A dealer in farm machinery supplies contractors who spray vineyards, terraces and wet fields that a tractor can't enter. They need a folding multirotor drone with a spray boom. One person must be able to carry it in a van, set it up at the field edge, and fly tank after tank. It keeps its height over the crop and holds a straight track by itself. Contractors do their own repairs, so arms, drives and spray parts must come off with hand tools. The strainer must be cleanable without disconnecting hoses.

The drone meets crop chemicals, dust, rain and a daily rinse with water, in air up to 40 °C. It must run on the battery packs that the contractors already own. The dealer expects to sell 2,000 a year.

| Need | Target or limit |
|---|---|
| Liquid carried | 10 litres (10 kg) |
| Take-off mass, tank full | under 25 kg (limit of the flying class) |
| Battery pack, given | 44.4 V, 12 Ah, 151 x 195 x 70 mm, 4 kg |
| Power to hover, tank full | 3.8 kW at most |
| Work per battery | one full tank, with a fifth of the charge left |
| Sprayed width, outlets 1.5 m above the crop | at least 5 m |
| Spray flow | at least 1.4 l/min |
| One rotor stops, tank full | stays level and keeps its heading until landed |
| Hard landing | three times its weight |
| Packed size | within 900 x 900 x 700 mm; loose pieces up to 1.8 m |
| Setting up | one person, no tools |

# The design

**What 25 kg asks of the rotors**

At the mass limit the rotors hold 25 × 9.81 = 245 N. The hard case is one rotor stopping with a full tank.

Six rotors in a ring would hover at 41 N each. If one stops, balancing lift, tilt and heading forces the opposite one to stop too. Four then carry 61 N each, with nothing left to steer by.

Eight rotors hover at 31 N. If one stops, four of the rest rise to about 43 N and the other three carry less than that, while lift, tilt and heading still balance. I take eight, with neighbours turning opposite ways.

Each propeller is 533 mm across with 178 mm pitch, and should give 51 N at 4,900 rpm, which is still to be measured. Hovering then needs 4,900 × √(31/51), about 3,800 rpm. The shafts stand 750 mm from the centre, which leaves 40 mm between neighbouring tips.

**Torque at each shaft**

Full thrust takes 1.3 N·m, so hovering takes 1.3 × 31/51 = 0.8 N·m, which is the motor's rated torque. A bought 130 rpm/V winding set gives 0.073 N·m per ampere. That is 11 A in the hover and 18 A at full thrust, from a 25 A controller. No gears are needed. Two 688 bearings carry the shaft, and a clip and shim pass the lift into the lower one.

Each controller sits under its motor in the rotor's wash, on a die-cast aluminium cover that spreads its heat. Eight controllers in the body would each pass 475 W behind one small filtered fan.

**Four roots, eight arms**

Eight straight arms from the body would need about 4.9 m of tube and eight clamps round a 228 mm body. Four root tubes that fork into two arms each need 3.6 m and four clamps.

- **Arm, 22 x 1 mm:** at its inner end it sees 51 N × 348 mm = 17.7 N·m, or 54 MPa.
- **Root, 28 x 1.5 mm:** at its clamp it sees 102 N × 603 mm = 61.5 N·m, or 78 MPa.

Each root lies between two 2 mm plates of 7075, 29 mm apart at mid-thickness. At the pins its moment is 102 N × 622 mm = 63 N·m, which becomes 63 / 0.029 = 2.2 kN in each plate, and two 4 mm spring pins per root carry that as shear.

The tubes are aluminium because our shop saws and drills it and doesn't work carbon laminate. This costs mass, as the check shows.

**Folding without tools**

Each arm swings on a vertical 5 mm pin in a split die-cast fork. One arm of a fork folds 85° and the other 100°, so two arms lie side by side along each edge of the machine. Blades fold back along the arms.

An over-centre latch would work loose as it wears. I use a threaded sleeve that runs along the arm and wedges on a 5° cone at the fork's nose, which takes up play. Fourteen turns of 2 mm clear it.

The wires pass the pin inside the arm's metal end and leave by a side slot when the arm folds. A silicone sleeve keeps them off the edges.

**Tank and battery on the axis**

The liquid is the load that changes, so the tank hangs centrally between four splayed legs. The pack could go behind the tank, but 4 kg at 183 mm would leave at least 7 N·m to trim. I put it on top of the tank, where it slides in from the rear under the body.

Two bent 4 mm aluminium straps tie tank and battery seat to the legs. The tank is rotationally moulded HDPE with a 2.5 mm wall. Its inserts sit in blind pockets, so no fixing pierces the wetted wall.

In a hard landing each foot takes 25 × 9.81 × 3 / 4 = 184 N. With skids free to slide, an 18 x 1 mm leg of 7075 bends at its socket with at most 184 N × 179 mm = 33 N·m, or 153 MPa.

**A boom from the side arms**

Four nozzles, 0.66 m and 2.06 m either side of the centre, stand at most 1.4 m apart. A 110° fan is 4.3 m wide at 1.5 m, so neighbours overlap well. Counting half a spacing beyond each end, the swath is 5.5 m.

A boom from the legs would stand free for about 1.86 m. From the front side arms it is 1.44 m, and sag from its own weight falls to about a third. Each half is a bought 14 x 12 mm carbon tube, only sawn to length.

Each half slides into a clamp that three M3 screws close. Cap screws would need a hex key at the field edge, so these have 16 mm knobs. Thumb and finger, at 25 N each, give 25 N × 16 mm = 0.4 N·m. The lock nut may take half of it, and the rest pulls with 0.2 / (0.2 × 0.003) = 330 N. Swaying at 1 g, a boom half brings about 3 N·m, or 3 / 0.081 = 37 N on a screw. One turn frees the boom, and the nut holds the screw for another twelve.

Each half has its own diaphragm pump, rated 1.2 l/min at 3 bar, for two nozzles of 0.4 l/min. That is 4 W of hydraulic power from a motor that gives 0.03 N·m at 4,500 rpm, or 14 W.

**Process by family**

At 2,000 machines a year, repeated shapes earn tools. Forks, sockets, motor housings and hubs are die-cast in A380, then machined where they mate. Blades, clamps and motor seats are moulded in PA6-GF30; draft lets clamps and seats leave the tool. Body shells are PC-ABS. Tubes are sawn, and centre plates and straps laser-cut. Seals and bungs are pressed rubber.

I buy motor sets, pumps, nozzles, a 24 GHz radar for height over the crop, and a satellite receiver with two antennas for the track.

**Wires, hoses and water**

Two power wires and a signal lead run inside every arm, and rubber bungs close the tubes' outer ends. Delivery hoses follow the front roots to a push-in Y under each boom arm. One branch feeds the inner drop, and the other runs inside the boom to the tip.

A silicone seal is squeezed in the body's seam, but the body is open at its drains and round its legs, so it keeps out splashes, not a jet. A fan blows filtered air through, and four 5 mm holes in the lowest face drain what gets in.

Bare boards wouldn't outlast that water. Those in the body and the motor pods get 0.05 mm of silicone lacquer on both sides, with their sockets masked. Their plugs are packed with silicone grease, which is renewed whenever one has been pulled. Under a controller's thermal pad the lacquer costs about 0.4 K per watt.

**Assembly and repair**

The plates, saddles and root tubes go together first, then belly and hatch, legs, tank, radar and skids. Forks close round the arms with the harness already drawn through. Motors, booms, hoses, cover and propellers follow, and the battery comes last.

With the battery out, the hatch comes down carrying the flight and pump boards. Four screws open a motor pod; on the two boom arms the boom's clamp must come off first. The outlet's union nut frees the strainer while the hoses stay on.

**Check against the brief**

- **Liquid, 10 litres:** the tank holds an estimated 10.8 litres to the brim, but the mass below allows only 9 in flight, so missed for now.
- **Take-off under 25 kg:** missed on my present estimate. The budget is 14.7 kg dry and 24.7 kg full. With the aluminium structure, harness and hoses counted, the dry machine comes nearer 15.8 kg, still to be weighed. Until that is cut, the operator fills 9 litres. More than 15.8 + 10 − 25 = 0.8 kg must come off the tubes, forks, seat covers and tank straps, and the lighter parts must be checked again for strength and cooling.
- **Given pack:** its size fits; the seat is at least 152 mm wide inside for the 151 mm pack, and flares at its mouth. The model also assumes a 150 A plug with signal pins, and draws 86 A in the hover and 145 A at peak. The dealer must confirm that the contractors' packs have that plug and give that current.
- **Hover at 3.8 kW:** to be tested. The shafts need about 2.5 kW, so two thirds of the battery's power must reach them.
- **One tank per battery:** to be tested. Ten litres at 1.6 l/min take 6.25 minutes. At a constant 3.8 kW that is 396 of 533 Wh, leaving 26%.
- **Width 5 m:** 5.5 m by nozzle spacing; evenness in the rotor wash is to be tested.
- **Flow 1.4 l/min:** met, 1.6 l/min.
- **Rotor loss:** balances on paper at 43 of 51 N; to be tested. The motors then run above their rated torque, so the pilot must land at once.
- **Hard landing:** the legs hold, at 153 MPa where 7075-T6 yields at about 500, and at 306 MPa if only two feet take it; sockets, plate and skid joints are to be tested.
- **Packed size:** met, about 790 x 790 x 604 mm, with boom halves of about 1.6 m. Without the pack one person lifts 15.8 − 4 = 11.8 kg; loading that bulk into a van alone is still to be tried.
- **No tools:** met; arms, propellers and the boom's three knobs a side are worked by hand. The knobs' grip on the swaying boom has to be tested.
- **Chemicals, dust, rain, rinsing and 40 °C:** to be tested. The open body won't stand a pressure washer. A hose's jet gets in too, and can enter the motor pods by their drains and joints, so the boards in both are to be lacquered and their plugs packed with grease. The motors hover at their full rated torque, so their heating in 40 °C air must be worked out before release.
- **Height and track keeping:** to be tested.
- **Repair with hand tools, strainer with hoses on:** met, except that the forks are bonded to their root tubes, and the drop tubes to their holders and elbows, and are replaced with them.

The slender boom stays open too. I expect about 15 mm of sag and a slow sway near 4 Hz, both to be tested. If they upset the spray or the steering, the boom needs a stiffer tube.

The model that follows doesn't have the lacquer and grease yet. It also still lacks the cut in mass that the check asks for, and that holds up its release.

design.py (build123d, millimetres) builds the pieces and their assembly, and ends with product, the parts list, where each made piece names the folder of its shop programs. Its other words: bodies: what moves as one, the first standing still; joins: how the copies of a body hold; joints: a tree, each at 0 in the pose drawn; stops: copies that meet at the end of a range; cables: drawn only; order: each copy with the way it comes from, and how far; show: about six seconds of the product at work; carries: the load of its use; yearly: how many are made in a year; spec: the ratings, loads, sizes and flows of such a product; drives: what moves each axis; tools: tool points with their payload; balances: it walks, flies, swims or balances. Part 1 of 4:

FILE: design.py
"""Folding eight-rotor crop sprayer with a ten-litre tank and a four-nozzle boom. The nose points to -y."""
import functools
import math

from build123d import *


UP, DOWN, OUT = (0, 0, 1), (0, 0, -1), (1, 0, 0)
DRAFT, CAST_DRAFT, BORE_DRAFT, SHUT_OFF_DRAFT = 2, 3, 0.6, 3
GLUE_GAP, RUN_GAP, RUBBER_FIT = 0.1, 0.2, 0.95
PITCH = {2: 0.4, 3: 0.5, 4: 0.7, 5: 0.8}
CLEAR = {2: 2.4, 3: 3.4, 4: 4.5, 5: 5.5}
CLINCH_HOLE = 5.4  # self-clinching nuts M4
CORNERS, CROSS = [(1, 1), (-1, 1), (-1, -1), (1, -1)], [(1, 0), (0, 1), (-1, 0), (0, -1)]

# Skeleton
ARM_Z = 505
ROOT_ANGLES = [45, 135, 225, 315]
FORK_R, FORK_ANGLE, ARM_REACH = 375, 42, 428
FOLD = {-1: 100, 1: 85}  # two arms fold onto each side, one inside the other
ROTOR_POSE = [20, 5, 0, 15, 140, 55, 0, 35]
BOOM_ARMS = [4, 7]

# Centre body; heights are measured from the arms' plane
BODY_X, BODY_Y, BODY_DIAGONAL = 114, 90, 106
BODY_WALL, BODY_EDGE, COVER_H, BELLY_H = 2, 8, 15.5, 56
BELLY_BAND, BELLY_FLOOR_X = 19, 72
SEAM_GAP, SEAL_T, SEAL_LIP_T, SEAL_LIP_H = 1, 1.3, 1.2, 5
BARREL_D, BARREL_FROM, BARREL_TO = 44, 44, 117
BODY_BLEND = BODY_WALL / 2  # the radius of the shells' inside corners; outside it is one wall more
BOOT_D, BOOT_NECK_D, BOOT_L = 35, 32, 16
PLATE_T, LOWER_PLATE_Z, UPPER_PLATE_Z = 2, -20, 9
LOWER_OPENING, UPPER_OPENING, AIR_SLOT, AIR_SLOT_Y = 50, 80, (56, 14), 70  # the fan's air rises to the power board, and returns by the slot
HATCH_W, HATCH_OPENING, HATCH_CORNER = 122, 99, 12
HATCH_GASKET_T, HATCH_GASKET_SET, HATCH_STOP_D = 1.5, 1, 5.6
HATCH_DRAIN_D, HATCH_DRAINS = 5, [(22 * i, 45 * j) for i, j in CORNERS]  # water that gets into the body leaves by its lowest face
HATCH_GATE_Y, GATE_POCKET_W, GATE_POCKET = 30, 12, 0.8  # a pocket in the belly clears the vestige of the hatch's gate
COUNTERSUNK_D = 6.72  # ISO 10642 M3
SADDLE_FROM, SADDLE_L, SADDLE_W, SADDLE_SLIT, CAP_D = 52, 38, 48, 1, 35
SADDLE_SCREW_Y, DOWEL_X, SHEAR_PIN_D = 19.5, 19, 4
SADDLE_SCREWS = [(x, j * SADDLE_SCREW_Y) for x in (6, 32) for j in (-1, 1)]
SHEAR_PINS = [(DOWEL_X, j * SADDLE_SCREW_Y) for j in (-1, 1)]  # they pass both plates, and carry the arms' moment as shear
POST_D, POST_R, POST_STUD = 7, 56, 9
POSTS = [(POST_R * i, POST_R * j) for i, j in CROSS]
UPPER_POST_L = UPPER_PLATE_Z - LOWER_PLATE_Z - PLATE_T
LOWER_POST_L = BELLY_H - 2 * BODY_WALL - HATCH_GASKET_SET + LOWER_PLATE_Z
GROMMET_X, GROMMET_DROP, GROMMET_HOLE, LOOM_D, TIE_W = 32, 35, 20, 14, 4.8
FAN_W, FAN_T, FAN_BORE, FAN_HUB_D, FAN_PITCH, FILTER_DROP = 25, 10, 22.6, 14, 20, 35
FAN_SCREWS = [(i * FAN_PITCH / 2, j * FAN_PITCH / 2) for i, j in CORNERS]
INTAKE_W, INTAKE_H, INTAKE_DEPTH, BROW_W, BROW_H, INTAKE_SCREW_X = 94, 79, 14, 116, 17, 45
FILTER_W, FILTER_H, FILTER_T = 70, 28, 12
CAMERA_DROP, CAMERA_SCREW_X, CAMERA_LEAD_X = 66, 10, 41

# Circuit boards and the places of their terminals
BOARD_T, BOARD_BOSS_H = 1.6, 6
POWER_FLATS, POWER_T, POWER_STANDOFF, POWER_SCREW_R = 72, 2, 10, 41
POWER_SCREWS = [(POWER_SCREW_R * i, POWER_SCREW_R * j) for i, j in CROSS]
POWER_INLETS, INLET_HOLE = [(-8, 9), (8, 9)], 5
XT30_PITCH, MR30_PITCH, MATED_L, MATED_Z = 5, 3.5, 22, 2.6  # XT30PW and MR30PW sockets lie on the board; mated, their leads start so far from the pins
POWER_OUTLET_R, POWER_OUTLET_Y, THROTTLE_R, THROTTLE_Y = 22, 7.3, 31, 18.5
POWER_FLIGHT_PLUG, POWER_PUMP_PLUG = (0, -11), (14, -3)
FLIGHT_SIZE, FLIGHT_Y = (72, 50), -22
FLIGHT_SCREWS = [(31 * i, 20 * j) for i, j in CORNERS]
FLIGHT_PLUGS = {"power": (-14, 19), "pump": (13, 19), "radio": (-14, -19), "camera": (20, -19), "fan": (9, -19), "compass": (-1, -19), "pack": (-32, 10)}
DRIVER_SIZE, DRIVER_Y = (88, 40), 27
DRIVER_SCREWS = [(40 * i, 16 * j) for i, j in CORNERS]
DRIVER_PLUGS = {"power": (22, -15), "flight": (0, -15), "level": (-24, -15), "pump 1": (27, 15), "pump 2": (-27, 15), "flow 1": (15, 15), "flow 2": (-15, 15),
                "radar": (0, 15)}
ESC_INSET, ESC_NOTCH, ESC_Z = 4, 12, -10
ESC_SCREWS = [(-35, 13), (21, -19)]
ESC_POWER, ESC_PHASES, ESC_SIGNAL, ESC_TEST, TEST_HOLE = (-26, 10), (19.5, 15.5), (-26, 15.5), (-37.5, 4), 2.3
PAD_SIZE, PAD_SET, PAD_X = (22, 32, 1.5), 1.2, -4
RADIO_SIZE, RADIO_Y, RADIO_SCREW_X = (54, 20, 14), -74.5, 21

# Wires and the bungs that seal round them: plus, minus and throttle of an arm, as diameter and place across the tube
WIRE_DS, COAX_D, COMPASS_LEAD_D, PHASE_D = (3.2, 3.2, 2.2), 1.8, 2, 2.8
ROOT_LANES, COAX_LANE, COMPASS_LANE = [(4, -2.5), (8.5, -1.5), (5, 4)], (0, 1.5), (0, 7)
HINGE_LANES, POD_LANES = [(4.8, -2.8), (4.8, 0.5), (4.6, 3.3)], [(-4.5, 2), (0, 2), (4.5, 2)]
PHASE_LANES = [(-1.1, -1.9), (2.2, 0), (-1.1, 1.9)]
BUNG_L, BUNG_GRIP = 5, 0.6

# Root tube and fork; x runs outward from the fork's centre, s along an arm
ROOT_D, ROOT_WALL, ROOT_END = 28, 1.5, -20
ROOT_L = FORK_R + ROOT_END - SADDLE_FROM
FORK_H, FORK_BARREL_D, FORK_MOUTH, FORK_PIN_X = 15, 33, -62, -36
FORK_EAR_H, FORK_SCREWS, CROTCH_X = 6, [(-50, 19), (-50, -19), (28, 0)], 18.5
PIVOT_S, PIVOT_D, BUSH_D = 26, 5, 7
FORK_DOWELS, BUMPER_D, BUMPER_H, BUMPER_R, BUMPER_SQUEEZE = [(-14, 14.5), (-14, -14.5)], 6, 3, 10, 0.7
DIAMOND_LAND, DIAMOND_W = 0.5, 1.8  # the second dowel is a diamond pin, which leaves their distance 0.1 of room each way
LOCK_D, LOCK_CONE, LOCK_FROM, LOCK_TO, LOCK_SPARE = 28.6, 5, 36, 52, 2
LOCK_THREAD, LOCK_PITCH, LOCK_TURNS = 25, 2, 14
SLEEVE_D, SLEEVE_L, SLEEVE_RIBS = 33, 35, 12
AERIAL_THREAD, AERIAL_PAD_H, ANTENNA_X, WHIP_X, MAST_H = 10, 17, -10, 8, 32

# Outer arm and motor seat; x runs outward from the motor's axis
ARM_D, ARM_WALL, ARM_FROM, ARM_END = 22, 1, 80, -46
ARM_L = ARM_REACH + ARM_END - ARM_FROM
HINGE_BORE, HINGE_TAIL, HINGE_SPIGOT, SPIGOT_PLAY = 16, 6, 30, 0.3
WIRE_SLOT_W, WIRE_SLOT_TO, LINER_T, LINER_TO = 11, 16, 0.8, 22
POD_R, POD_TAIL_W, POD_WALL, SEAT_H, SEAT_COVER_H = 37, 38, 2.5, 17, 18
NECK_D, NECK_END, NECK_RIBS, NECK_SLIT, SEAT_PIN_X = 27, -92, (-84, -66), 0.3, -58
NECK_SCREWS, POD_SCREWS = [(-75, 16), (-75, -16)], [(8, 26), (8, -26)]
LENS_W, LENS_H = 34, 11
LOCATING_HOLE, DRAIN_D, POD_DRAINS = 4, 2.5, [(-23, 15), (18, 0)]

# Motor, 60 x 10 stator
MOTOR_D, BASE_D, BASE_RIM_Z, BASE_FLOOR_Z = 66, 64, 31, 22
MOTOR_SCREWS = [(15 * i / math.sqrt(2), 15 * j / math.sqrt(2)) for i, j in CORNERS]  # four M3 on a 30 mm circle
LEAD_X, LEAD_HOLE, BASE_DRAINS = 24, 8.6, 6
SHAFT_D, BEARING_D, BEARING_W, INNER_RING_D, UPPER_BEARING_Z = 8, 16, 5, 10.6, 35  # 688 bearings
TOWER_D, TOWER_TOP, LIP_D = 22, 41.5, 13.6
STATOR_D, STATOR_Z, STATOR_H, SLOTS, POLES = 60, 33, 10, 24, 28
RING_BORE, BELL_RIM_Z, BELL_WEB_Z, BELL_TOP = 64, 45, 44.5, 49
SHAFT_HEAD_D, SHAFT_END_Z, CLIP_Z, SHIM_T, PRELOAD_GAP, FACE_STOCK = 11, 14, 15.8, 0.5, 0.5, 0.5

# Propeller, 533 x 178
PROP_D, BLADE_R, BLADE_ROOT_D, BLADE_T, WASHER_T, BLADE_PIN_D = 533, 16, 20, 4.8, 0.5, 4
HUB_T, HUB_PLATE_T, HUB_POST_Y, HUB_POST_D = 3.5, 2, 11, 7.5
SPRING_GAP = 0.7  # a wave washer is squeezed to this, and with 47 N holds the blade where it is set
HUB_GAP = BLADE_T + 2 * WASHER_T + SPRING_GAP
HUB_H = HUB_T + HUB_GAP + HUB_PLATE_T
HUB_POSTS, HUB_PIVOTS = [(0, HUB_POST_Y), (0, -HUB_POST_Y)], [(BLADE_R, 0), (-BLADE_R, 0)]
BLADE_SWING, BLADE_EDGE = (-107, 107), 1  # the trailing edge is blunt enough to fill
BLADE_CAMBER = 0.055  # of the chord, for 51 N at 4900 rpm
# Distance from the pivot, chord, pitch angle, thickness
BLADE_ROWS = [(0, 15, 0, 4.4), (14, 16, 0, 4.4), (30, 24, 10, 4.4), (50, 39, 19, 4.1), (75, 48, 17.3, 3.6), (105, 48, 13.2, 3.1), (140, 43, 10.3, 2.7),
              (175, 36, 8.4, 2.3), (205, 29, 7.3, 2), (228, 23, 6.6, 1.8), (243, 16, 6.2, 1.6), (PROP_D / 2 - BLADE_R, 9, 6, 1.5)]

# Landing gear
LEG_TOP, LEG_TILT, LEG_D, LEG_WALL = (102, 30), 22.5, 18, 1
LEG_FROM, LEG_L, LEG_PIN = 13, 484, 30
SOCKET_L, SOCKET_D, SOCKET_FLANGE_D, SOCKET_FLANGE_T, SOCKET_OFFSET = 42, 25, 36, 6, -6
SOCKET_SCREWS = [(-8.5, 13.5), (-8.5, -13.5), (-20, 0)]
SKID_Z, SKID_L, SKID_PAD_L = 14, 454, 34
TEE_D, TEE_L, TEE_BRANCH, TEE_SCREWS = 24, 52, 44, [(11, 14.5), (-19, 14.5)]
CLAMP_L, CLAMP_SCREW_Y, CLAMP_FOOT, CLAMP_GAP = 16, 17.5, 4, 0.2

# Tank, in the product's coordinates. Rows: y, half width, bottom, top
TANK_ROWS = [(0, 145, 200, 356), (30, 144, 202, 355), (60, 143, 206, 354), (90, 141, 213, 353), (116, 138, 221, 352)]
TANK_EDGE, TANK_WAIST, TANK_FULLNESS, TANK_WALL = 32, 284, (4.5, 3.2), 2.5
TANK_END = TANK_ROWS[-1][0] + TANK_EDGE
TANK_PAD_Z, TANK_SCREW_X = 361, 59
TANK_SCREW_HOLE = 7.5  # in hangers and battery seat: it takes up the tank's scatter of 2.2 across its inserts, and a flanged head covers it
INSERT_D, INSERT_L, INSERT_POCKET_L = 9, 10.5, 12  # the pockets are blind, so that no fixing pierces the wetted wall
FILLER_AT, FILLER_TILT, FILLER_D, FILLER_L = (-198, 0, 377), 13, 76, 22
# Filler sections: centre x and z, tilt, half length in the section's plane, half width
FILLER_ROWS = [(-190, 353, 21, 41, 40), (-168, 328, 40, 43, 41), (-135, 305, 60, 46, 42), (-98, 292, 75, 48, 42)]
SUMP_R, SUMP_Z, OUTLET_Z = 54, 165, 149
OUTLET_THREAD, OUTLET_PITCH, OUTLET_TURNS, OUTLET_BORE, OUTLET_PILOT = 36, 2, 7, 30, 33
NECK_PITCH, NECK_TURNS, BEAD_H, BEAD_CREST, BEAD_FLANK, BEAD_START, BEAD_PLAY = 5, 2, 1.6, 1, 30, 15, 0.4  # the filler's thread
GASKET_T, GASKET_SET, SPONGE_T, SPONGE_SET, VENT_HOLE = 1.5, 1.2, 3, 2, 6
OUTLET_NUT_D, OUTLET_NUT_HOLE, OUTLET_NUT_RIBS, BARB_Z, BARB_L, BARB_BORE = 41, 28, 12, 139, 13.5, 2.8
LEVEL_X, LEVEL_Z, LEVEL_HOLE, LEVEL_STEM = 70, 196, 12, 8
HANGER_Y, HANGER_W, HANGER_T, HANGER_EAR, HANGER_CLAMP_Z = 58, 52, 4, 41, 388
HANGER_Z = TANK_PAD_Z
PUMP_X, PUMP_Z, PUMP_OUT, PUMP_SCREWS, PUMP_PORT = 56, 270, 24, [(-24, 28), (16, 28)], 30
PUMP_FOOT_HOLE = 6.5  # for M5; it takes up the scatter of the tank's inserts
HOSE_D, PUMP_INLET = 6, 57

# Battery, 12 cells, and its seat
BATTERY, BATTERY_FRONT = (151, 195, 70), -80
TRAY_W, TRAY_MOUTH_W, TRAY_FLARE_L, TRAY_H, TRAY_WALL = 158, 168, 30, 54, 2
RUNNER_X, RUNNER_H, RUNNER_RAMP = 69, 4, 15
TRAY_Z = HANGER_Z + HANGER_T
BATTERY_Z = TRAY_Z + TRAY_WALL + RUNNER_H
STRAP_W, STRAP_T, STRAP_END_Z, PLUG_Z = 28, 1.5, 280, 412
PLUG_NOSE, PLUG_L, POLE_X = (26, 20, 12), 22, 7.4

# Radar; z runs outward along its axis from the bracket
RADAR_Z, RADAR_D, RADAR_BASE_L, RADAR_L, RADOME_WALL = 157, 108, 18, 144, 2
RADAR_SCREWS = [(16 * i, 16 * j) for i, j in CORNERS]
BRACKET_T, BRACKET_BEND_Z, BRACKET_CLAMP_Z, BRACKET_BAR, BRACKET_TAB = 3, 104, 84, (352, 40), (84, 84)

# Boom; x runs outward from the motor's axis and y up from the arm's
BOOM_D, BOOM_WALL, BOOM_RISE, BOOM_L = 14, 1, 1, 1540
DROP_AT, TIP_OVERHANG = (-30, -39), 19
MOUNT_FROM, MOUNT_CLAMP_TO, MOUNT_TO, MOUNT_TONGUE_TO = -150, -98, -49, -11
MOUNT_TOP, MOUNT_STEP, MOUNT_BOTTOM, MOUNT_H, MOUNT_WALL, MOUNT_SLIT = 20, -SEAT_COVER_H, -64, 14.7, 2.5, 0.6
MOUNT_RIBS, MOUNT_RIB_T = ((MOUNT_FROM + MOUNT_CLAMP_TO) / 2, MOUNT_CLAMP_TO + 14), 1.8
MOUNT_BLEND, MOUNT_BOSS_BLEND = 1, 0.7  # radii at the roots of walls and ribs, and of bosses
MOUNT_SCREWS = [(-141, 15), (-107, 15), (-141, -19), (-107, -19)]  # they hold the mount on its arm, and stay in
BOOM_SCREWS = [(-60, -27), (-141, -54), (-60, -54)]  # a turn of each frees the boom for transport
DROP_D, DROP_WALL, DROP_L, DROP_PORT, DROP_SOCKET = 20, 3, 160, 54, 26
HOLDER = dict(inward=18, outward=18, floor=13)
ELBOW = dict(inward=41, outward=TIP_OVERHANG, floor=36)
PINCH_Y, PINCH_EAR, PINCH_SLIT, PINCH_IN = 12.5, 4, 1.4, 8
NOZZLE_THREAD, NOZZLE_L, NOZZLE_NUT_T, VALVE_DROP = 16, 42, 5, 29
UNION_THREAD, UNION_FROM, UNION_TO = 10, -11.5, -6.5  # M10 x 1, behind a barb's tip


def sin(angle):
    return math.sin(math.radians(angle))


def cos(angle):
    return math.cos(math.radians(angle))


def tan(angle):
    return math.tan(math.radians(angle))


def at(place, *point):
    """A point given in a place's coordinates, in the coordinates that the place is given in."""
    return tuple((place * Pos(*point)).position)


def way(place, *vector):
    return tuple(Vector(at(place, *vector)) - place.position)


# Places
FLIP = Rot(180, 0, 0)
BODY = Pos(0, 0, ARM_Z)
ROOTS = [BODY * Rot(0, 0, angle) for angle in ROOT_ANGLES]
SADDLES = [root * Pos(SADDLE_FROM, 0, 0) for root in ROOTS]
FORKS = [root * Pos(FORK_R, 0, 0) for root in ROOTS]
SIDES = [-1, 1] * 4
ARMS = [fork * Rot(0, 0, side * FORK_ANGLE) for fork in FORKS for side in (-1, 1)]
PODS = [arm * Pos(ARM_REACH, 0, 0) for arm in ARMS]
ROTORS = [Pos(pod.position) * Rot(0, 0, angle) for pod, angle in zip(PODS, ROTOR_POSE)]
BLADES = [[rotor * Rot(0, 0, angle) * Pos(BLADE_R, 0, BELL_TOP + HUB_T + WASHER_T + BLADE_T / 2) for angle in (0, 180)] for rotor in ROTORS]
NOSE = BODY * Pos(0, -BODY_Y, 0) * Rot(90 + DRAFT, 0, 0)
GROMMETS = [Rot(0, 0, 180) * NOSE * Pos(x, -GROMMET_DROP, 0) for x in (GROMMET_X, -GROMMET_X)]
BOSS_Z = ARM_Z - BELLY_H + BODY_WALL + BOARD_BOSS_H
FAN = NOSE * Pos(0, -FILTER_DROP, -BODY_WALL - FAN_T)
POWER = BODY * Pos(0, 0, LOWER_PLATE_Z + PLATE_T + POWER_STANDOFF)
FLIGHT, DRIVER = Pos(0, FLIGHT_Y, BOSS_Z + 1.7), Pos(0, DRIVER_Y, BOSS_Z)
FLANGES = [BODY * Pos(i * LEG_TOP[0], j * LEG_TOP[1], LOWER_PLATE_Z) * Rot(0, 0, angle) for (i, j), angle in zip(CORNERS, ROOT_ANGLES)]
LEGS = [flange * Rot(0, -LEG_TILT, 0) for flange in FLANGES]
LEG_SPLAY = math.degrees(math.atan(tan(LEG_TILT) * cos(45)))
LEG_RAKE = math.degrees(math.asin(sin(LEG_TILT) * sin(45)))
LEG_REACH = (ARM_Z + LOWER_PLATE_Z - SKID_Z) / cos(LEG_TILT)
FEET = [at(leg, 0, 0, -LEG_REACH) for leg in LEGS]
SKID_X = FEET[0][0]
TEES = [Plane(foot, x_dir=(0, j, 0), z_dir=(j * cos(LEG_SPLAY), 0, i * j * sin(LEG_SPLAY))).location for foot, (i, j) in zip(FEET, CORNERS)]


def on_leg(k, z):
    """The place of a clamp on leg k at height z: x along the leg, z outward."""
    centre = at(LEGS[k], 0, 0, (z - ARM_Z - LOWER_PLATE_Z) / cos(LEG_TILT))
    return Plane(centre, x_dir=way(LEGS[k], *UP), z_dir=(CORNERS[k][0] * cos(LEG_SPLAY), 0, sin(LEG_SPLAY))).location


def inside_legs(z):
    """The x at which a plate lies against the inside of the right legs."""
    return SKID_X - (z - SKID_Z) * tan(LEG_SPLAY) - LEG_D / 2 / cos(LEG_SPLAY)


CLAMPS = [on_leg(k, HANGER_CLAMP_Z) for k in range(4)] + [on_leg(k, BRACKET_CLAMP_Z) for k in (0, 3)]
CLAMP_SCREWS = [clamp * Pos(0, y, 0) for clamp in CLAMPS for y in (CLAMP_SCREW_Y, -CLAMP_SCREW_Y)]
HANGER = Pos(0, HANGER_Y, HANGER_Z)
BRACKET = Pos(inside_legs(BRACKET_BEND_Z), 0, BRACKET_BEND_Z)
RADAR = Pos(BRACKET.position.X, 0, RADAR_Z) * Rot(0, 90, 0)
FILLER = Pos(FILLER_AT) * Rot(0, -FILLER_TILT, 0)
FILLER_MOUTH, OUTLET_MOUTH = FILLER * Pos(0, 0, FILLER_L), Pos(0, 0, OUTLET_Z) * FLIP
PUMPS = [Pos(i * PUMP_X, TANK_END, PUMP_Z) * Rot(90, 0, 0) * Rot(0, 180, 0) for i in (1, -1)]
TANK_NUTS = [Pos(i * TANK_SCREW_X, j * HANGER_Y, TANK_PAD_Z) for i, j in CORNERS] + [pump * Pos(x, y, 0) for pump in PUMPS for x, y in PUMP_SCREWS]
MOUNTS = [PODS[k] * Rot(90, 0, 0) for k in BOOM_ARMS]
BOOM_FROM = MOUNT_FROM - DROP_AT[0] - 1
HOLDERS = [mount * Pos(*DROP_AT) * Rot(0, 0, BOOM_RISE) for mount in MOUNTS]
ELBOWS = [holder * Pos(BOOM_FROM + BOOM_L - TIP_OVERHANG, 0, 0) for holder in HOLDERS]
PINCHES = [tee * Pos(PINCH_IN - size["inward"], PINCH_Y, 0) for tees, size in ((HOLDERS, HOLDER), (ELBOWS, ELBOW)) for tee in tees]
DROPS = [tee * Pos(0, -size["floor"], 0) * Rot(-90, 0, 0) * Rot(0, 0, turn) for tees, size, turn in ((HOLDERS, HOLDER, 180), (ELBOWS, ELBOW, 0))
         for tee in tees]
NOZZLES = [drop * Pos(0, 0, -DROP_L) for drop in DROPS]


# Features that many pieces share
def rod(d, start, end, draft=0):
    """A round bar of diameter d at start, which narrows toward end by the draft."""
    run = Vector(end) - Vector(start)
    plane = Plane(start, z_dir=run)
    return Solid.make_cone(d / 2, d / 2 - run.length * tan(draft), run.length, plane) if draft else Solid.make_cylinder(d / 2, run.length, plane)


def pegs(d, points, z0, z1, draft=0):
    return [rod(d, (x, y, z0), (x, y, z1), draft) for x, y in points]


def slab(face, height, angle, edge=0):
    """A drafted extrusion with a rounded top edge."""
    with BuildPart() as part:
        extrude(face, height, dir=UP)
        if angle:
            draft(part.faces().filter_by(Plane.XY, reverse=True), Plane.XY, angle)
        if edge:
            fillet(part.faces().sort_by(Axis.Z)[-1].edges(), edge)
    return part.part


def outline(points, radius=0, plane=Plane.XY):
    with BuildSketch(plane) as sketch:
        Polygon(*points, align=None)
        if radius:
            fillet(sketch.vertices(), radius)
    return sketch.sketch


def block(x0, x1, y0, y1, z0, z1, draft=0, radius=0, edge=0):
    """A block of the given plan at z0, which narrows toward z1 by the draft."""
    solid = slab(outline([(x0, y0), (x1, y0), (x1, y1), (x0, y1)], radius), abs(z1 - z0), draft, edge)
    return (solid if z1 > z0 else solid.mirror(Plane.XY)).translate((0, 0, z0))


def barrel(d, x0, x1, draft=DRAFT):
    """The upper half of a cylinder that lies along x in the parting plane, with drafted ends."""
    lean = d * tan(draft)
    with BuildPart() as part:
        add(rod(d, (x0 - 1, 0, 0), (x1 + 1, 0, 0)))
        extrude(outline([(x0, 0), (x1, 0), (x1 - lean, d), (x0 + lean, d)], plane=Plane.XZ), d, both=True, mode=Mode.INTERSECT)
    return part.part


def turned(points, radii=None):
    """A solid of revolution about z through (radius, z) points; radii rounds the corners that it numbers."""
    with BuildPart() as part:
        with BuildSketch(Plane.XZ) as section:
            Polygon(*points, align=None)
            for k, radius in (radii or {}).items():
                fillet(section.vertices().sort_by_distance((*points[k], 0))[0], radius)
        revolve(axis=Axis.Z)
    return part.part


def roots(part):
    """The edges at which the last feature meets the rest, but for those in the parting plane."""
    return [edge for edge in part.edges(Select.NEW) if edge.center().Z > 0.1]


def creases(sketch):
    """The corners of a sketch's outlines that aren't rounded yet."""
    loops = [face.outer_wire().order_edges() for face in sketch.faces()]
    corners = [b @ 0 for edges in loops for a, b in zip(edges, edges[1:] + edges[:1]) if (a % 1).get_angle(b % 0) > 1]
    return [sketch.vertices().sort_by_distance(corner)[0] for corner in corners]


def ring(bore, d, z0, z1):
    return turned([(bore / 2, z0), (d / 2, z0), (d / 2, z1), (bore / 2, z1)])


def drilling(start, along, d, depth, **finish):
    return {"at": list(start), "along": list(along), "d": d, "depth": depth, **finish}


def tapping(start, along, m, depth, pitch=None):
    """A thread of that depth, in a hole three pitches deeper."""
    pitch = pitch or PITCH[m]
    return drilling(start, along, round(m - pitch, 1), depth + 3 * pitch, tap=m, tap_depth=depth, pitch=pitch)


def cutters(holes):
    """What drills, reamers and taps take away."""
    solids = []
    for hole in holes:
        r, depth = hole.get("ream", hole["d"]) / 2, hole["depth"]
        mouth = [(hole["tap"] / 2, 0), (hole["tap"] / 2, hole["tap_depth"]), (r, hole["tap_depth"])] if "tap" in hole else [(r, 0)]
        if "countersink" in hole:
            mouth = [(hole["countersink"] / 2, 0), (r, hole["countersink"] / 2 - r)]
        solids.append(Plane(hole["at"], z_dir=hole["along"]).location * turned([(0, 0), *mouth, (r, depth), (0, depth + r / tan(59))]))
    return solids


def drilled(blank, holes):
    with BuildPart() as part:
        add(blank)
        add(cutters(holes), mode=Mode.SUBTRACT)
    return part.part


def tube(d, wall, length, holes=()):
    """A length of tube along x."""
    with BuildPart() as part:
        with BuildSketch(Plane.YZ):
            Circle(d / 2)
            Circle(d / 2 - wall, mode=Mode.SUBTRACT)
        extrude(amount=length)
    return drilled(part.part, holes) if holes else part.part


def bung(bore, wires):
    """A rubber plug with a hole for each (diameter, place) of wires. The knife slits by which they are laid in are left off"""
    r = (bore + BUNG_GRIP) / 2
    with BuildPart() as part:
        add(turned([(0, 0), (r, 0), (r - 0.1, BUNG_L - 0.8), (r - 0.4, BUNG_L), (0, BUNG_L)]))
        add([rod(d, (x, y, 0), (x, y, BUNG_L)) for d, (x, y) in wires], mode=Mode.SUBTRACT)
    return part.part


# Centre body
def body_plan(inset):
    x, y, reach = BODY_X - inset, BODY_Y - inset, (BODY_DIAGONAL - inset) * math.sqrt(2)
    half = [(x, x - reach), (x, reach - x), (reach - y, y), (y - reach, y)]
    return half + [(-u, -v) for u, v in half]


def body_barrel(inset):
    with BuildPart() as part:
        add(barrel(BARREL_D - 2 * inset, BARREL_FROM + inset, BARREL_TO - inset))
        fillet(part.edges().filter_by(GeomType.ELLIPSE), BODY_BLEND + BODY_WALL - inset)
    return part.part


@functools.cache
def body_form(height, inset):
    """The cover's or the belly's skin, set in by inset, with its four barrels. The belly's flanks slope to its floor."""
    with BuildPart() as part:
        extrude(outline(body_plan(inset)), height - inset, taper=DRAFT)
        if height > BELLY_BAND:
            for i in (1, -1):
                flank = Plane((i * BODY_X, 0, BELLY_BAND), z_dir=(i * (height - BELLY_BAND), 0, BODY_X - BELLY_FLOOR_X))
                split(bisect_by=flank.offset(-inset), keep=Keep.BOTTOM)
        fillet([edge for edge in part.edges() if edge.center().Z > 0.1], BODY_EDGE - inset)
        with PolarLocations(0, 4, start_angle=45):
            add(body_barrel(inset))
        fillet(roots(part), BODY_BLEND + inset)
    return part.part


def boot_seats():
    return [Rot(0, 0, angle) * rod(BOOT_NECK_D, (BODY_DIAGONAL, 0, 0), (BARREL_TO + 6, 0, 0)) for angle in ROOT_ANGLES]


def body_shell(height, hollow):
    with BuildPart() as part:
        add(body_form(height, 0))
        add(hollow, mode=Mode.SUBTRACT)
        add(boot_seats(), mode=Mode.SUBTRACT)
        split(bisect_by=Plane.XY.offset(SEAM_GAP / 2))
    return part.part


def body_rim(inset):
    with BuildSketch() as rim:
        add(outline(body_plan(inset), BODY_EDGE - inset))
        with PolarLocations(BARREL_TO - inset, 4, start_angle=45):
            RectangleRounded(BARREL_FROM, BARREL_D - 2 * inset, max(BODY_BLEND + BODY_WALL - inset, 0.5), align=(Align.MAX, Align.CENTER))
        fillet(creases(rim), BODY_BLEND + inset)
    return rim.sketch


def seam_seal(toward):
    """A T section from one root boot to the next: its web is squeezed between cover and belly, and its lips line them up from inside."""
    with BuildPart() as part:
        extrude(body_rim(0), SEAL_T / 2, both=True)
        extrude(body_rim(BODY_WALL), SEAL_LIP_H / 2, both=True)
        extrude(body_rim(BODY_WALL + SEAL_LIP_T), SEAL_LIP_H, both=True, mode=Mode.SUBTRACT)
        add(boot_seats(), mode=Mode.SUBTRACT)
        add(part.solids().sort_by(toward)[-1], mode=Mode.REPLACE)
    return part.part


def make_side_seal():
    return seam_seal(Axis.X)


def make_end_seal():
    return seam_seal(Axis.Y)


def make_top_cover():
    with BuildPart() as part:
        add(body_shell(COVER_H, body_form(COVER_H, BODY_WALL)))
        add(pegs(8, POSTS, COVER_H - 1, UPPER_PLATE_Z + PLATE_T, DRAFT))
        fillet(roots(part), BODY_BLEND)
        add(pegs(CLEAR[3], POSTS, 0, COVER_H), mode=Mode.SUBTRACT)
    return part.part


BELLY = BODY * FLIP
HATCH_BOSSES = [(x, -y - centre) for points, centre in ((FLIGHT_SCREWS, FLIGHT_Y), (DRIVER_SCREWS, DRIVER_Y)) for x, y in points]
LEG_WELLS = [at(flange, SOCKET_OFFSET, 0, 0)[:2] for flange in FLANGES]
LEG_WELL_D = SOCKET_FLANGE_D + 7


def leg_windows():
    return pegs(LEG_WELL_D, LEG_WELLS, -LOWER_PLATE_Z - 0.5, BELLY_H + 1, -DRAFT)


def hatch_block(grown, z0, z1, angle):
    half = HATCH_W / 2 + grown
    return block(-half, half, -half, half, z0, z1, angle, max(HATCH_CORNER + grown, 5))


def hatch_recess():
    edge, half = HATCH_W / 2, GATE_POCKET_W / 2
    with BuildPart() as part:
        add(hatch_block(RUN_GAP, BELLY_H - BODY_WALL - HATCH_GASKET_SET, BELLY_H + 1, -DRAFT))
        add(block(edge - half, edge + GATE_POCKET, HATCH_GATE_Y - half, HATCH_GATE_Y + half, BELLY_H - BODY_WALL - RUN_GAP, BELLY_H + 1, -DRAFT, BODY_BLEND))
    return part.part


def front_ports():
    """The fan's window, and holes for screws and the camera's lead, in the belly's coordinates."""
    ports = pegs(FAN_BORE, [(0, -FILTER_DROP)], 1, -BODY_WALL, 2 * DRAFT)
    ports += pegs(2.8, [(x, y - FILTER_DROP) for x, y in FAN_SCREWS], 1, -BODY_WALL, 2 * DRAFT)
    ports += pegs(3.8, [(INTAKE_SCREW_X, -BROW_H / 2), (-INTAKE_SCREW_X, -BROW_H / 2)], 1, -BODY_WALL, 2 * DRAFT)
    ports += pegs(8, [(CAMERA_LEAD_X, -FILTER_DROP)], 1, -BODY_WALL, 2 * DRAFT)
    return [BELLY.inverse() * NOSE * port for port in ports]


def rear_ports():
    return [BELLY.inverse() * place * rod(GROMMET_HOLE, (0, 0, -BODY_WALL), (0, 0, 1), -2 * DRAFT) for place in GROMMETS]


def belly_hollow():
    """A well round each leg reaches up to the lower plate, and the fan's air leaves by the gap there."""
    inside, brim = body_form(BELLY_H, BODY_WALL), RUN_GAP - LOWER_PLATE_Z
    with BuildPart() as part:
        add(inside)
        add(pegs(LEG_WELL_D + 2 * BODY_WALL - 2 * brim * tan(DRAFT), LEG_WELLS, 0, BELLY_H, -DRAFT), mode=Mode.SUBTRACT)
        fillet(roots(part), BODY_BLEND)
        add(inside.split(Plane.XY.offset(brim), Keep.BOTTOM))
    return part.part


def make_belly():
    """The hatch lies on a ledge in the floor."""
    floor = BELLY_H - BODY_WALL - HATCH_GASKET_SET
    with BuildPart() as part:
        add(body_shell(BELLY_H, belly_hollow()))
        add(hatch_block(BODY_WALL + RUN_GAP, floor + HATCH_GASKET_SET + 0.5, floor - BODY_WALL, DRAFT))
        fillet(roots(part), BODY_BLEND)
        add([hatch_recess(), hatch_block((HATCH_OPENING - HATCH_W) / 2, floor - BODY_WALL, floor, DRAFT)], mode=Mode.SUBTRACT)
        add(pegs(CLEAR[3], POSTS, floor - BODY_WALL, floor), mode=Mode.SUBTRACT)
        add(leg_windows() + front_ports() + rear_ports(), mode=Mode.SUBTRACT)
    return part.part


def make_hatch():
    """It carries the flight and pump boards, and comes down with them once the battery is out. Its inside is z = 0."""
    with BuildPart() as part:
        add(hatch_block(0, 0, BODY_WALL, DRAFT))
        add(pegs(5.4, HATCH_BOSSES, 0, -BOARD_BOSS_H, 1) + pegs(HATCH_STOP_D, POSTS, 0, -HATCH_GASKET_SET, DRAFT))
        add(pegs(1.7, HATCH_BOSSES, -BOARD_BOSS_H, 0), mode=Mode.SUBTRACT)
        add(pegs(HATCH_DRAIN_D, HATCH_DRAINS, 0, BODY_WALL, -DRAFT), mode=Mode.SUBTRACT)
        with Locations(*[(x, y, BODY_WALL) for x, y in POSTS]):
            CounterSinkHole(CLEAR[3] / 2, COUNTERSUNK_D / 2, counter_sink_angle=90)
    return part.part


HATCH_GASKET_W, HATCH_GASKET_CORNER = HATCH_W - 0.4, 5


def make_hatch_gasket():
    """Closed-cell sponge, stuck to the hatch."""
    with BuildPart() as part:
        with BuildSketch():
            RectangleRounded(HATCH_GASKET_W, HATCH_GASKET_W, HATCH_CORNER)
            RectangleRounded(HATCH_OPENING, HATCH_OPENING, HATCH_GASKET_CORNER, mode=Mode.SUBTRACT)
            with Locations(*POSTS):
                Circle(HATCH_STOP_D / 2, mode=Mode.SUBTRACT)
        extrude(amount=HATCH_GASKET_T)
    return part.part


def intake_form(inset):
    x, brow, low = INTAKE_W / 2 - inset, BROW_W / 2 - inset, inset - BROW_H
    side = [(x, inset - INTAKE_H), (x, low), (brow, low), (brow, -inset)]
    return slab(outline(side + [(-u, v) for u, v in side[::-1]], 4), INTAKE_DEPTH - inset, DRAFT, 3 - inset)


INTAKE_SCREWS = [(x, -BROW_H / 2) for x in (INTAKE_SCREW_X, -INTAKE_SCREW_X)]
CAMERA_SCREWS = [(x, -CAMERA_DROP) for x in (CAMERA_SCREW_X, -CAMERA_SCREW_X)]


def make_intake_cover():
    roof, x, y = INTAKE_DEPTH - BODY_WALL, FILTER_W / 2, FILTER_H / 2
    with BuildPart() as part:
        add(intake_form(0))
        add(intake_form(BODY_WALL), mode=Mode.SUBTRACT)
        with Locations((0, -FILTER_DROP)):
            add(block(-x - 1.6, x + 1.6, -y - 1.6, y + 1.6, roof, 0, 1))
            add(block(-x, x, -y, y, roof, 0, -1), mode=Mode.SUBTRACT)
            with GridLocations(34, 5, 2, 5):
                add(block(-15.5, 15.5, -1.3, 1.3, roof - 1, INTAKE_DEPTH, radius=1), mode=Mode.SUBTRACT)
        add(pegs(8, INTAKE_SCREWS, roof + 1, 0, 1))
        add(pegs(3.8, INTAKE_SCREWS, 0, INTAKE_DEPTH, 1), mode=Mode.SUBTRACT)
        add(pegs(12.4, [(0, -CAMERA_DROP)], roof, INTAKE_DEPTH) + pegs(CLEAR[2], CAMERA_SCREWS, roof, INTAKE_DEPTH), mode=Mode.SUBTRACT)
    return part.part


def make_air_filter():
    with BuildPart() as part:
        with BuildSketch():
            RectangleRounded(FILTER_W, FILTER_H, 2)
        extrude(amount=FILTER_T)
    return part.part


def make_root_boot():
    r, neck = ROOT_D * RUBBER_FIT / 2, BOOT_NECK_D / 2 + 0.15
    return turned([(r, -4), (neck, -4), (neck, 0), (BOOT_D / 2, 0), (BOOT_D / 2 - 0.5, BOOT_L), (r, BOOT_L)], {4: 2})


PLATE_ROOT_HOLES = [at(saddle, x, y, 0)[:2] for saddle in SADDLES for x, y in SADDLE_SCREWS]
PLATE_PIN_HOLES = [drilling((*at(saddle, x, y, 0)[:2], PLATE_T), DOWN, SHEAR_PIN_D, 2 * PLATE_T) for saddle in SADDLES for x, y in SHEAR_PINS]
PLATE_SOCKET_HOLES = [at(flange, x, y, 0)[:2] for flange in FLANGES for x, y in SOCKET_SCREWS]
RADIO_SCREWS = [(x, RADIO_Y) for x in (RADIO_SCREW_X, -RADIO_SCREW_X)]


def lower_plate_blank():
    with BuildPart() as part:
        with BuildSketch():
            add(outline(body_plan(BODY_WALL + 2.5), 6))
            with Locations((INTAKE_SCREW_X, -BODY_Y), (-INTAKE_SCREW_X, -BODY_Y)):
                Circle(9, mode=Mode.SUBTRACT)
            RectangleRounded(LOWER_OPENING, LOWER_OPENING, 8, mode=Mode.SUBTRACT)
            with Locations((0, AIR_SLOT_Y)):
                SlotOverall(*AIR_SLOT, mode=Mode.SUBTRACT)
            for d, points in ((CLEAR[3], PLATE_SOCKET_HOLES + POSTS + POWER_SCREWS + RADIO_SCREWS), (CLEAR[4], PLATE_ROOT_HOLES)):
                with Locations(*points):
                    Circle(d / 2, mode=Mode.SUBTRACT)
        extrude(amount=PLATE_T)
    return part.part


def make_lower_plate():
    return drilled(lower_plate_blank(), PLATE_PIN_HOLES)


def upper_plate_blank():
    end, half = SADDLE_FROM + SADDLE_L, SADDLE_W / 2 + 1
    lobe = [(SADDLE_FROM + 14, -half), (end, -half), (end, half), (SADDLE_FROM + 14, half)]
    with BuildPart() as part:
        with BuildSketch() as plan:
            Polygon(*[at(root, x, y, 0)[:2] for root in ROOTS for x, y in lobe], align=None)
            with PolarLocations(end, 4, start_angle=45):
                Rectangle(2 * SADDLE_L + 4, CAP_D - 4.6, mode=Mode.SUBTRACT)
            fillet(plan.vertices(), 2)
            Circle(UPPER_OPENING / 2, mode=Mode.SUBTRACT)
            for d, points in ((CLEAR[3], POSTS), (CLEAR[4], PLATE_ROOT_HOLES)):
                with Locations(*points):
                    Circle(d / 2, mode=Mode.SUBTRACT)
        extrude(amount=PLATE_T)
    return part.part


def make_upper_plate():
    return drilled(upper_plate_blank(), PLATE_PIN_HOLES)


SADDLE_FOOT = LOWER_PLATE_Z + PLATE_T
ROOT_SADDLE_HOLES = ([tapping((x, y, -SADDLE_SLIT / 2), DOWN, 4, 19) for x, y in SADDLE_SCREWS] + [drilling((DOWEL_X, 0, SADDLE_FOOT), UP, 2.8, 6, ream=2.98)]
                     + [drilling((x, y, -SADDLE_SLIT / 2), DOWN, SHEAR_PIN_D, 19) for x, y in SHEAR_PINS])
ROOT_CAP_HOLES = [drilling((x, y, UPPER_PLATE_Z), DOWN, d, 10) for d, points in ((CLEAR[4], SADDLE_SCREWS), (SHEAR_PIN_D, SHEAR_PINS)) for x, y in points]


def saddle_section():
    with BuildSketch(Plane.YZ) as section:
        with Locations((0, SADDLE_FOOT)):
            RectangleRounded(SADDLE_W, -SADDLE_FOOT - SADDLE_SLIT / 2, 0.8, align=(Align.CENTER, Align.MIN))
        Circle(ROOT_D / 2, mode=Mode.SUBTRACT)
    return section.sketch


def cap_section():
    with BuildSketch(Plane.YZ) as section:
        Circle(CAP_D / 2)
        RectangleRounded(SADDLE_W, 2 * UPPER_PLATE_Z, 0.8)
        Circle(ROOT_D / 2, mode=Mode.SUBTRACT)
        with Locations((0, SADDLE_SLIT / 2)):
            Rectangle(SADDLE_W, CAP_D, align=(Align.CENTER, Align.MAX), mode=Mode.SUBTRACT)
    return section.sketch


def make_root_saddle():
    with BuildPart() as part:
        extrude(saddle_section(), SADDLE_L)
        add(cutters(ROOT_SADDLE_HOLES), mode=Mode.SUBTRACT)
    return part.part


def make_root_cap():
    with BuildPart() as part:
        extrude(cap_section(), SADDLE_L)
        add(cutters(ROOT_CAP_HOLES), mode=Mode.SUBTRACT)
    return part.part


def post_side(length):
    r = POST_D / 2
    return [(r - 0.3, 0), (r, -0.3), (r, 0.3 - length), (r - 0.3, -length)]


POST_RELIEF, POST_TIP = (2.3, 1.3), [(1.1, POST_STUD), (1.5, POST_STUD - 0.4)]
UPPER_POST_HOLES = [tapping((0, 0, -UPPER_POST_L), UP, 3, 8)]
LOWER_POST_HOLES = [tapping((0, 0, 0), DOWN, 3, 8), tapping((0, 0, -LOWER_POST_L), UP, 3, 8)]


def make_upper_post():
    neck, wide = POST_RELIEF[0] / 2, POST_RELIEF[1]
    stud = [(0, POST_STUD), *POST_TIP, (1.5, wide), (neck, wide), (neck, 0)]
    return drilled(turned(stud + post_side(UPPER_POST_L) + [(0, -UPPER_POST_L)]), UPPER_POST_HOLES)


def make_lower_post():
    return drilled(turned([(0, 0)] + post_side(LOWER_POST_L) + [(0, -LOWER_POST_L)]), LOWER_POST_HOLES)


def board(plan, screws, hole, thickness=BOARD_T):
    with BuildPart() as part:
        with BuildSketch():
            add(plan)
            with Locations(*screws):
                Circle(hole / 2, mode=Mode.SUBTRACT)
        extrude(amount=thickness)
    return part.part


def board_plan(size, radius=3, angle=0):
    with BuildSketch() as plan:
        RectangleRounded(*size, radius, rotation=angle)
    return plan.sketch


def power_blank():
    """Each side faces a root tube."""
    return board(board_plan((POWER_FLATS, POWER_FLATS), 7, ROOT_ANGLES[0]), POWER_SCREWS, 3.2, POWER_T)


def make_power_board():
    with BuildPart() as part:
        add(power_blank())
        add(pegs(INLET_HOLE, POWER_INLETS, 0, POWER_T), mode=Mode.SUBTRACT)
    return part.part


def make_flight_board():
    return board(board_plan(FLIGHT_SIZE), FLIGHT_SCREWS, 4)


def make_pump_board():
    return board(board_plan(DRIVER_SIZE), DRIVER_SCREWS, CLEAR[2])


def controller_blank():
    """It fills the pod, and is notched for the pod's two screws."""
    with BuildSketch() as plan:
        add(pod_plan(ESC_INSET))
        for x, y in POD_SCREWS:
            SlotCenterPoint((1.2 * x, 1.2 * y), (x, y), ESC_NOTCH, mode=Mode.SUBTRACT)
    return board(plan.sketch, ESC_SCREWS, CLEAR[2])


def make_speed_controller():
    with BuildPart() as part:
        add(controller_blank())
        add(pegs(TEST_HOLE, [ESC_TEST], 0, BOARD_T), mode=Mode.SUBTRACT)
    return part.part


# Forks and folding arms
ROOT_TUBE_HOLES = [drilling((x, 0, -ROOT_D / 2), UP, d, 3) for x, d in ((DOWEL_X, 3.1), (FORK_R + FORK_PIN_X - SADDLE_FROM, LOCATING_HOLE))]
ARM_TUBE_HOLES = [drilling((ARM_REACH + SEAT_PIN_X - ARM_FROM, 0, -ARM_D / 2), UP, LOCATING_HOLE, 3)]


def make_root_tube():
    return tube(ROOT_D, ROOT_WALL, ROOT_L, ROOT_TUBE_HOLES)


def make_arm_tube():
    return tube(ARM_D, ARM_WALL, ARM_L, ARM_TUBE_HOLES)


def make_root_bung():
    """Where no compass lead passes, its hole bleeds the fan's air into the fork."""
    arms = [(d, (side * y, z)) for side in (1, -1) for d, (y, z) in zip(WIRE_DS, ROOT_LANES)]
    return bung(ROOT_D - 2 * ROOT_WALL, [*arms, (COAX_D, COAX_LANE), (COMPASS_LEAD_D, COMPASS_LANE)])


def make_arm_bung():
    return bung(ARM_D - 2 * ARM_WALL, [(d, (-y, z)) for d, (y, z) in zip(WIRE_DS, POD_LANES)])


def bumper_seat(side, fold):
    """The floor of the pocket for a rubber bumper, under which the folded arm is wedged."""
    return Rot(0, 0, side * FORK_ANGLE) * Pos(PIVOT_S, 0, 0) * Rot(0, 0, side * fold) * Pos(BUMPER_R, 0, ARM_D / 2 + BUMPER_H - BUMPER_SQUEEZE)


@functools.cache
def fork_room(hand):
    """The root tube's seat, the cable room, and for each arm its channel, the sector that it folds through and its bumper's pocket."""
    channel, roof = ARM_D + RUN_GAP, ARM_D / 2 + 0.3
    with BuildPart() as room:
        add(barrel(ROOT_D + GLUE_GAP, FORK_MOUTH - 5, ROOT_END + 0.8, CAST_DRAFT))
        add(block(ROOT_END - 3, 12, -11.5, 11.5, 0, roof, CAST_DRAFT, 2))
        for side in (1, -1):
            pivot, fold = Rot(0, 0, side * FORK_ANGLE) * Pos(PIVOT_S, 0, 0), FOLD[side * hand]
            sector = [(0, 0), (32, 0), (32, 32), (40 * cos(fold), 40 * sin(fold))]
            add(pivot * rod(channel, (4 - PIVOT_S, 0, 0), (32, 0, 0)))
            add(pivot * Rot(0, 0, side * fold) * rod(channel + 0.05, (0, 0, 0), (40, 0, 0)))
            add(pivot * slab(outline([(x, side * y) for x, y in sector][::side]), roof, 0))
            add(bumper_seat(side, fold) * rod(BUMPER_D + RUN_GAP, (0, 0, 0), (0, 0, -BUMPER_H - 1), -CAST_DRAFT))
    return room.part


def lock_radius(s):
    """Of the self-locking cone that the fork's nose and the lock sleeve share."""
    return LOCK_D / 2 - (s - LOCK_FROM) * tan(LOCK_CONE)


def fork_nose():
    root = LOCK_FROM - 3
    with BuildPart() as part:
        add(Rot(0, 90, 0) * turned([(0, 0), (lock_radius(root), 0), *[(lock_radius(s), s) for s in (root, LOCK_TO + 1)], (0, LOCK_TO + 1)]))
        add(barrel(2 * LOCK_D, PIVOT_S, LOCK_TO, 1), mode=Mode.INTERSECT)
    return part.part

@functools.cache
def fork_casting(hand):
    """The upper half (hand 1), or the lower one (hand -1), which is cast the same way up."""
    cheek = [at(Rot(0, 0, FORK_ANGLE), LOCK_FROM - LOCK_SPARE, y, 0)[:2] for y in (-15.5, 15.5)] + [(-4, 17.5), (ROOT_END - 5, 17.5)]
    crotch = [(CROTCH_X, 0), *[(CROTCH_X + 40 * cos(FORK_ANGLE), side * 40 * sin(FORK_ANGLE)) for side in (-1, 1)]]
    with BuildPart() as part:
        add(slab(outline(cheek + [(x, -y) for x, y in cheek[::-1]], 3.5), FORK_H, CAST_DRAFT, 2))
        add(barrel(FORK_BARREL_D, FORK_MOUTH, ROOT_END, CAST_DRAFT))
        for side in (1, -1):
            open_side = block(0, LOCK_TO + 1, *sorted((side * 4, side * LOCK_D)), LOCK_D, 0, 1)
            add(Rot(0, 0, side * FORK_ANGLE) * (fork_nose() - open_side))
        add(Pos(0, 0, FORK_H + 1) * FLIP * slab(outline(crotch, 4), FORK_H + 1 - FORK_EAR_H, CAST_DRAFT, 1), mode=Mode.SUBTRACT)
        add(pegs(10, FORK_SCREWS[:2], 0, FORK_EAR_H, CAST_DRAFT))
        add(pegs(19, [(ANTENNA_X if hand > 0 else WHIP_X, 0)], FORK_H - 1, AERIAL_PAD_H, 10))
        add(fork_room(hand), mode=Mode.SUBTRACT)
        add(pegs(6.2, FORK_SCREWS[:2], FORK_EAR_H, FORK_H + 2, -CAST_DRAFT), mode=Mode.SUBTRACT)
        if hand < 0:
            add(pegs(LOCATING_HOLE - 0.1, [(FORK_PIN_X, 0)], ROOT_D / 2 + 0.5, ROOT_D / 2 - 2, CAST_DRAFT))
    return part.part


def fork_holes(aerial_x, dowel):
    """Pivots and dowel holes are reamed in one jig, so that the halves' pivots line up."""
    pivots = [drilling(at(Rot(0, 0, side * FORK_ANGLE), PIVOT_S, 0, FORK_H), DOWN, PIVOT_D - 0.2, 6, ream=PIVOT_D + 0.02, countersink=PIVOT_D + 0.7)
              for side in (1, -1)]
    dowels = [drilling((x, y, 0), UP, 2.8, 4.5, ream=dowel) for x, y in FORK_DOWELS]
    return pivots + dowels + [tapping((aerial_x, 0, AERIAL_PAD_H), DOWN, AERIAL_THREAD, 8, 1)]


UPPER_FORK_HOLES = fork_holes(ANTENNA_X, 3.03) + [drilling((x, y, 0), UP, CLEAR[3], FORK_EAR_H + 1) for x, y in FORK_SCREWS]
LOWER_FORK_HOLES = fork_holes(WHIP_X, 2.98) + [tapping((x, y, 0), UP, 3, FORK_EAR_H + 1) for x, y in FORK_SCREWS]


def make_upper_fork():
    return drilled(fork_casting(1), UPPER_FORK_HOLES)


def make_lower_fork():
    return drilled(fork_casting(-1), LOWER_FORK_HOLES)


HINGE_END_HOLES = [drilling((ARM_D / 2, 0, 0), (-1, 0, 0), BUSH_D - 0.2, ARM_D + 1, ream=BUSH_D)]
HINGE_SPIGOT_R, THREAD_FROM, THREAD_TO = (ARM_D - SPIGOT_PLAY) / 2 - ARM_WALL, LOCK_TO - PIVOT_S + 1.5, ARM_FROM - PIVOT_S
HINGE_COLLAR = [(ARM_D / 2, THREAD_FROM), (LOCK_THREAD / 2, THREAD_FROM + 1.5)]
HINGE_NOSE = [(HINGE_SPIGOT_R - 0.5, THREAD_TO + HINGE_SPIGOT), (HINGE_SPIGOT_R, THREAD_TO + HINGE_SPIGOT - 1), (HINGE_SPIGOT_R, THREAD_TO),
              (ARM_D / 2, THREAD_TO), (LOCK_THREAD / 2, THREAD_TO - 1.5)]
HINGE_TAIL_R = math.sqrt((ARM_D / 2) ** 2 - HINGE_TAIL ** 2)


def make_hinge_end():
    """Along z from its pin. The tail is a ball that swings in the fork's channel; as the arm folds, its wires leave by the slot on +y."""
    r, bore = ARM_D / 2, HINGE_BORE / 2
    with BuildPart() as part:
        with BuildSketch(Plane.XZ):
            with BuildLine():
                Polyline((r, 0), *HINGE_COLLAR, *HINGE_NOSE[::-1], (bore, HINGE_NOSE[0][1]), (bore, -HINGE_TAIL), (HINGE_TAIL_R, -HINGE_TAIL))
                RadiusArc((HINGE_TAIL_R, -HINGE_TAIL), (r, 0), -r)
            make_face()
        revolve(axis=Axis.Z)
        add([wire_slot(0), *cutters(HINGE_END_HOLES)], mode=Mode.SUBTRACT)
    return part.part


def wire_slot(inset):
    """The wire slot, narrowed by inset, as a solid."""
    with BuildPart() as part:
        with BuildSketch(Plane.ZX):
            SlotOverall(2 * (WIRE_SLOT_TO - inset), WIRE_SLOT_W - 2 * inset)
        extrude(amount=ARM_D)
    return part.part


def bush_notches():
    """They widen toward the tail."""
    with BuildPart() as part:
        extrude(Plane.YZ * arch((BUSH_D + RUN_GAP) / 2, -HINGE_TAIL - 1, SHUT_OFF_DRAFT), 2 * ARM_D, both=True)
    return part.part


def make_cable_sleeve():
    """It lines the hinge end's bore and slot, so that the wires touch no edge; the bushes keep it in."""
    bore, low = HINGE_BORE - 2 * LINER_T, -HINGE_TAIL - 0.3
    with BuildPart() as part:
        add(turned([(0, low), (HINGE_TAIL_R - 0.4, low), (ARM_D / 2 - 0.6, 0), (ARM_D / 2 - 0.8, WIRE_SLOT_TO + 1), (0, WIRE_SLOT_TO + 1)]))
        add(wire_slot(-0.1), mode=Mode.INTERSECT)
        add(rod(HINGE_BORE + 0.4, (0, 0, low), (0, 0, LINER_TO)))
        add([rod(bore + 0.1, (0, 0, low), (0, 0, LINER_TO), BORE_DRAFT), wire_slot(LINER_T), bush_notches()], mode=Mode.SUBTRACT)
    return part.part


SLEEVE_DEEP = LOCK_TO - LOCK_FROM + LOCK_SPARE
SLEEVE_HOLES = [tapping((0, 0, SLEEVE_L), DOWN, LOCK_THREAD, SLEEVE_L - SLEEVE_DEEP + 5, LOCK_PITCH)]


def sleeve_moulding():
    """Along z from its mouth. It runs on the hinge end's thread over the fork's open channel, and wedges on the nose's cone, which takes up all play."""
    r, deep, nose, core = SLEEVE_D / 2, SLEEVE_DEEP, LOCK_THREAD / 2 + 2.2, (LOCK_THREAD - LOCK_PITCH) / 2
    cone = [(lock_radius(LOCK_FROM + z), z) for z in (deep, 0.5)]
    with BuildPart() as part:
        add(turned([(LOCK_D / 2 + 0.3, 0), (r, 0), (r - 0.6, deep), (nose, SLEEVE_L), (core - 0.2, SLEEVE_L), (core, deep), *cone], {3: 1}))
        with PolarLocations(0, SLEEVE_RIBS):
            add(rod(2.6, (r - 0.5, 0, 0), (r - 0.5, 0, deep - 1), 1.5))
    return part.part


def make_lock_sleeve():
    return drilled(sleeve_moulding(), SLEEVE_HOLES)


# Motor seat
def pod_plan(inset):
    """A round pod that runs out in two tangents toward the arm."""
    corner = Vector(ARM_END, POD_TAIL_W / 2)
    angle = math.degrees(math.atan2(corner.Y, corner.X) - math.acos(POD_R / corner.length))
    r, x = POD_R - inset, ARM_END + inset
    touch, y = (r * cos(angle), r * sin(angle)), (r - x * cos(angle)) / sin(angle)
    with BuildSketch() as plan:
        with BuildLine():
            Polyline(touch, (x, y), (x, -y), (touch[0], -touch[1]))
            ThreePointArc((touch[0], -touch[1]), (r, 0), touch)
        make_face()
        fillet(plan.vertices().group_by(Axis.X)[0], 8 - inset)
    return plan.sketch


@functools.cache
def pod_form(height, edge, inset):
    return slab(pod_plan(inset), height - inset, CAST_DRAFT, edge - inset)


def pod_bore():
    return [barrel(ARM_D, NECK_END - 5, ARM_END + 0.6, CAST_DRAFT), rod(ARM_D - 4, (ARM_END - 1, 0, 0), (ARM_END + 6, 0, 0))]


def pod_shell(height, edge, wall):
    with BuildPart() as part:
        add(pod_form(height, edge, 0))
        add(barrel(NECK_D, NECK_END, ARM_END + 4, CAST_DRAFT))
        add([barrel(NECK_D + 3, x - 2, x + 2, CAST_DRAFT) for x in NECK_RIBS])
        add(pod_form(height, edge, wall), mode=Mode.SUBTRACT)
    return part.part


SEAT_EDGE, SEAT_COVER_EDGE, SEAT_COVER_WALL, SCREW_LAND = 3.5, 6, 1.6, 3


def lens_notch(play=0.0):
    return block(POD_R - 12, POD_R + 3, -LENS_W / 2 + play, LENS_W / 2 - play, 0, LENS_H - play, CAST_DRAFT)


def make_motor_seat():
    roof = SEAT_H - POD_WALL
    with BuildPart() as part:
        add(pod_shell(SEAT_H, SEAT_EDGE, POD_WALL))
        add(pegs(8, NECK_SCREWS, 0, 9.5, DRAFT) + pegs(7, POD_SCREWS, roof + 1, 0, 1))
        add(pod_bore() + [lens_notch()], mode=Mode.SUBTRACT)
        add(pegs(2.3, NECK_SCREWS, 0, 7.5) + pegs(2.4, POD_SCREWS, 0, 12, BORE_DRAFT), mode=Mode.SUBTRACT)
        add(pegs(CLEAR[3], MOTOR_SCREWS, roof, SEAT_H) + pegs(LIP_D, [(0, 0)], roof, SEAT_H), mode=Mode.SUBTRACT)
        add(pegs(LEAD_HOLE, [(LEAD_X, 0)], roof, SEAT_H), mode=Mode.SUBTRACT)
    return part.part


def make_lead_bung():
    """It shuts the only way from the motor into the pod."""
    return bung(LEAD_HOLE, [(PHASE_D, lane) for lane in PHASE_LANES])
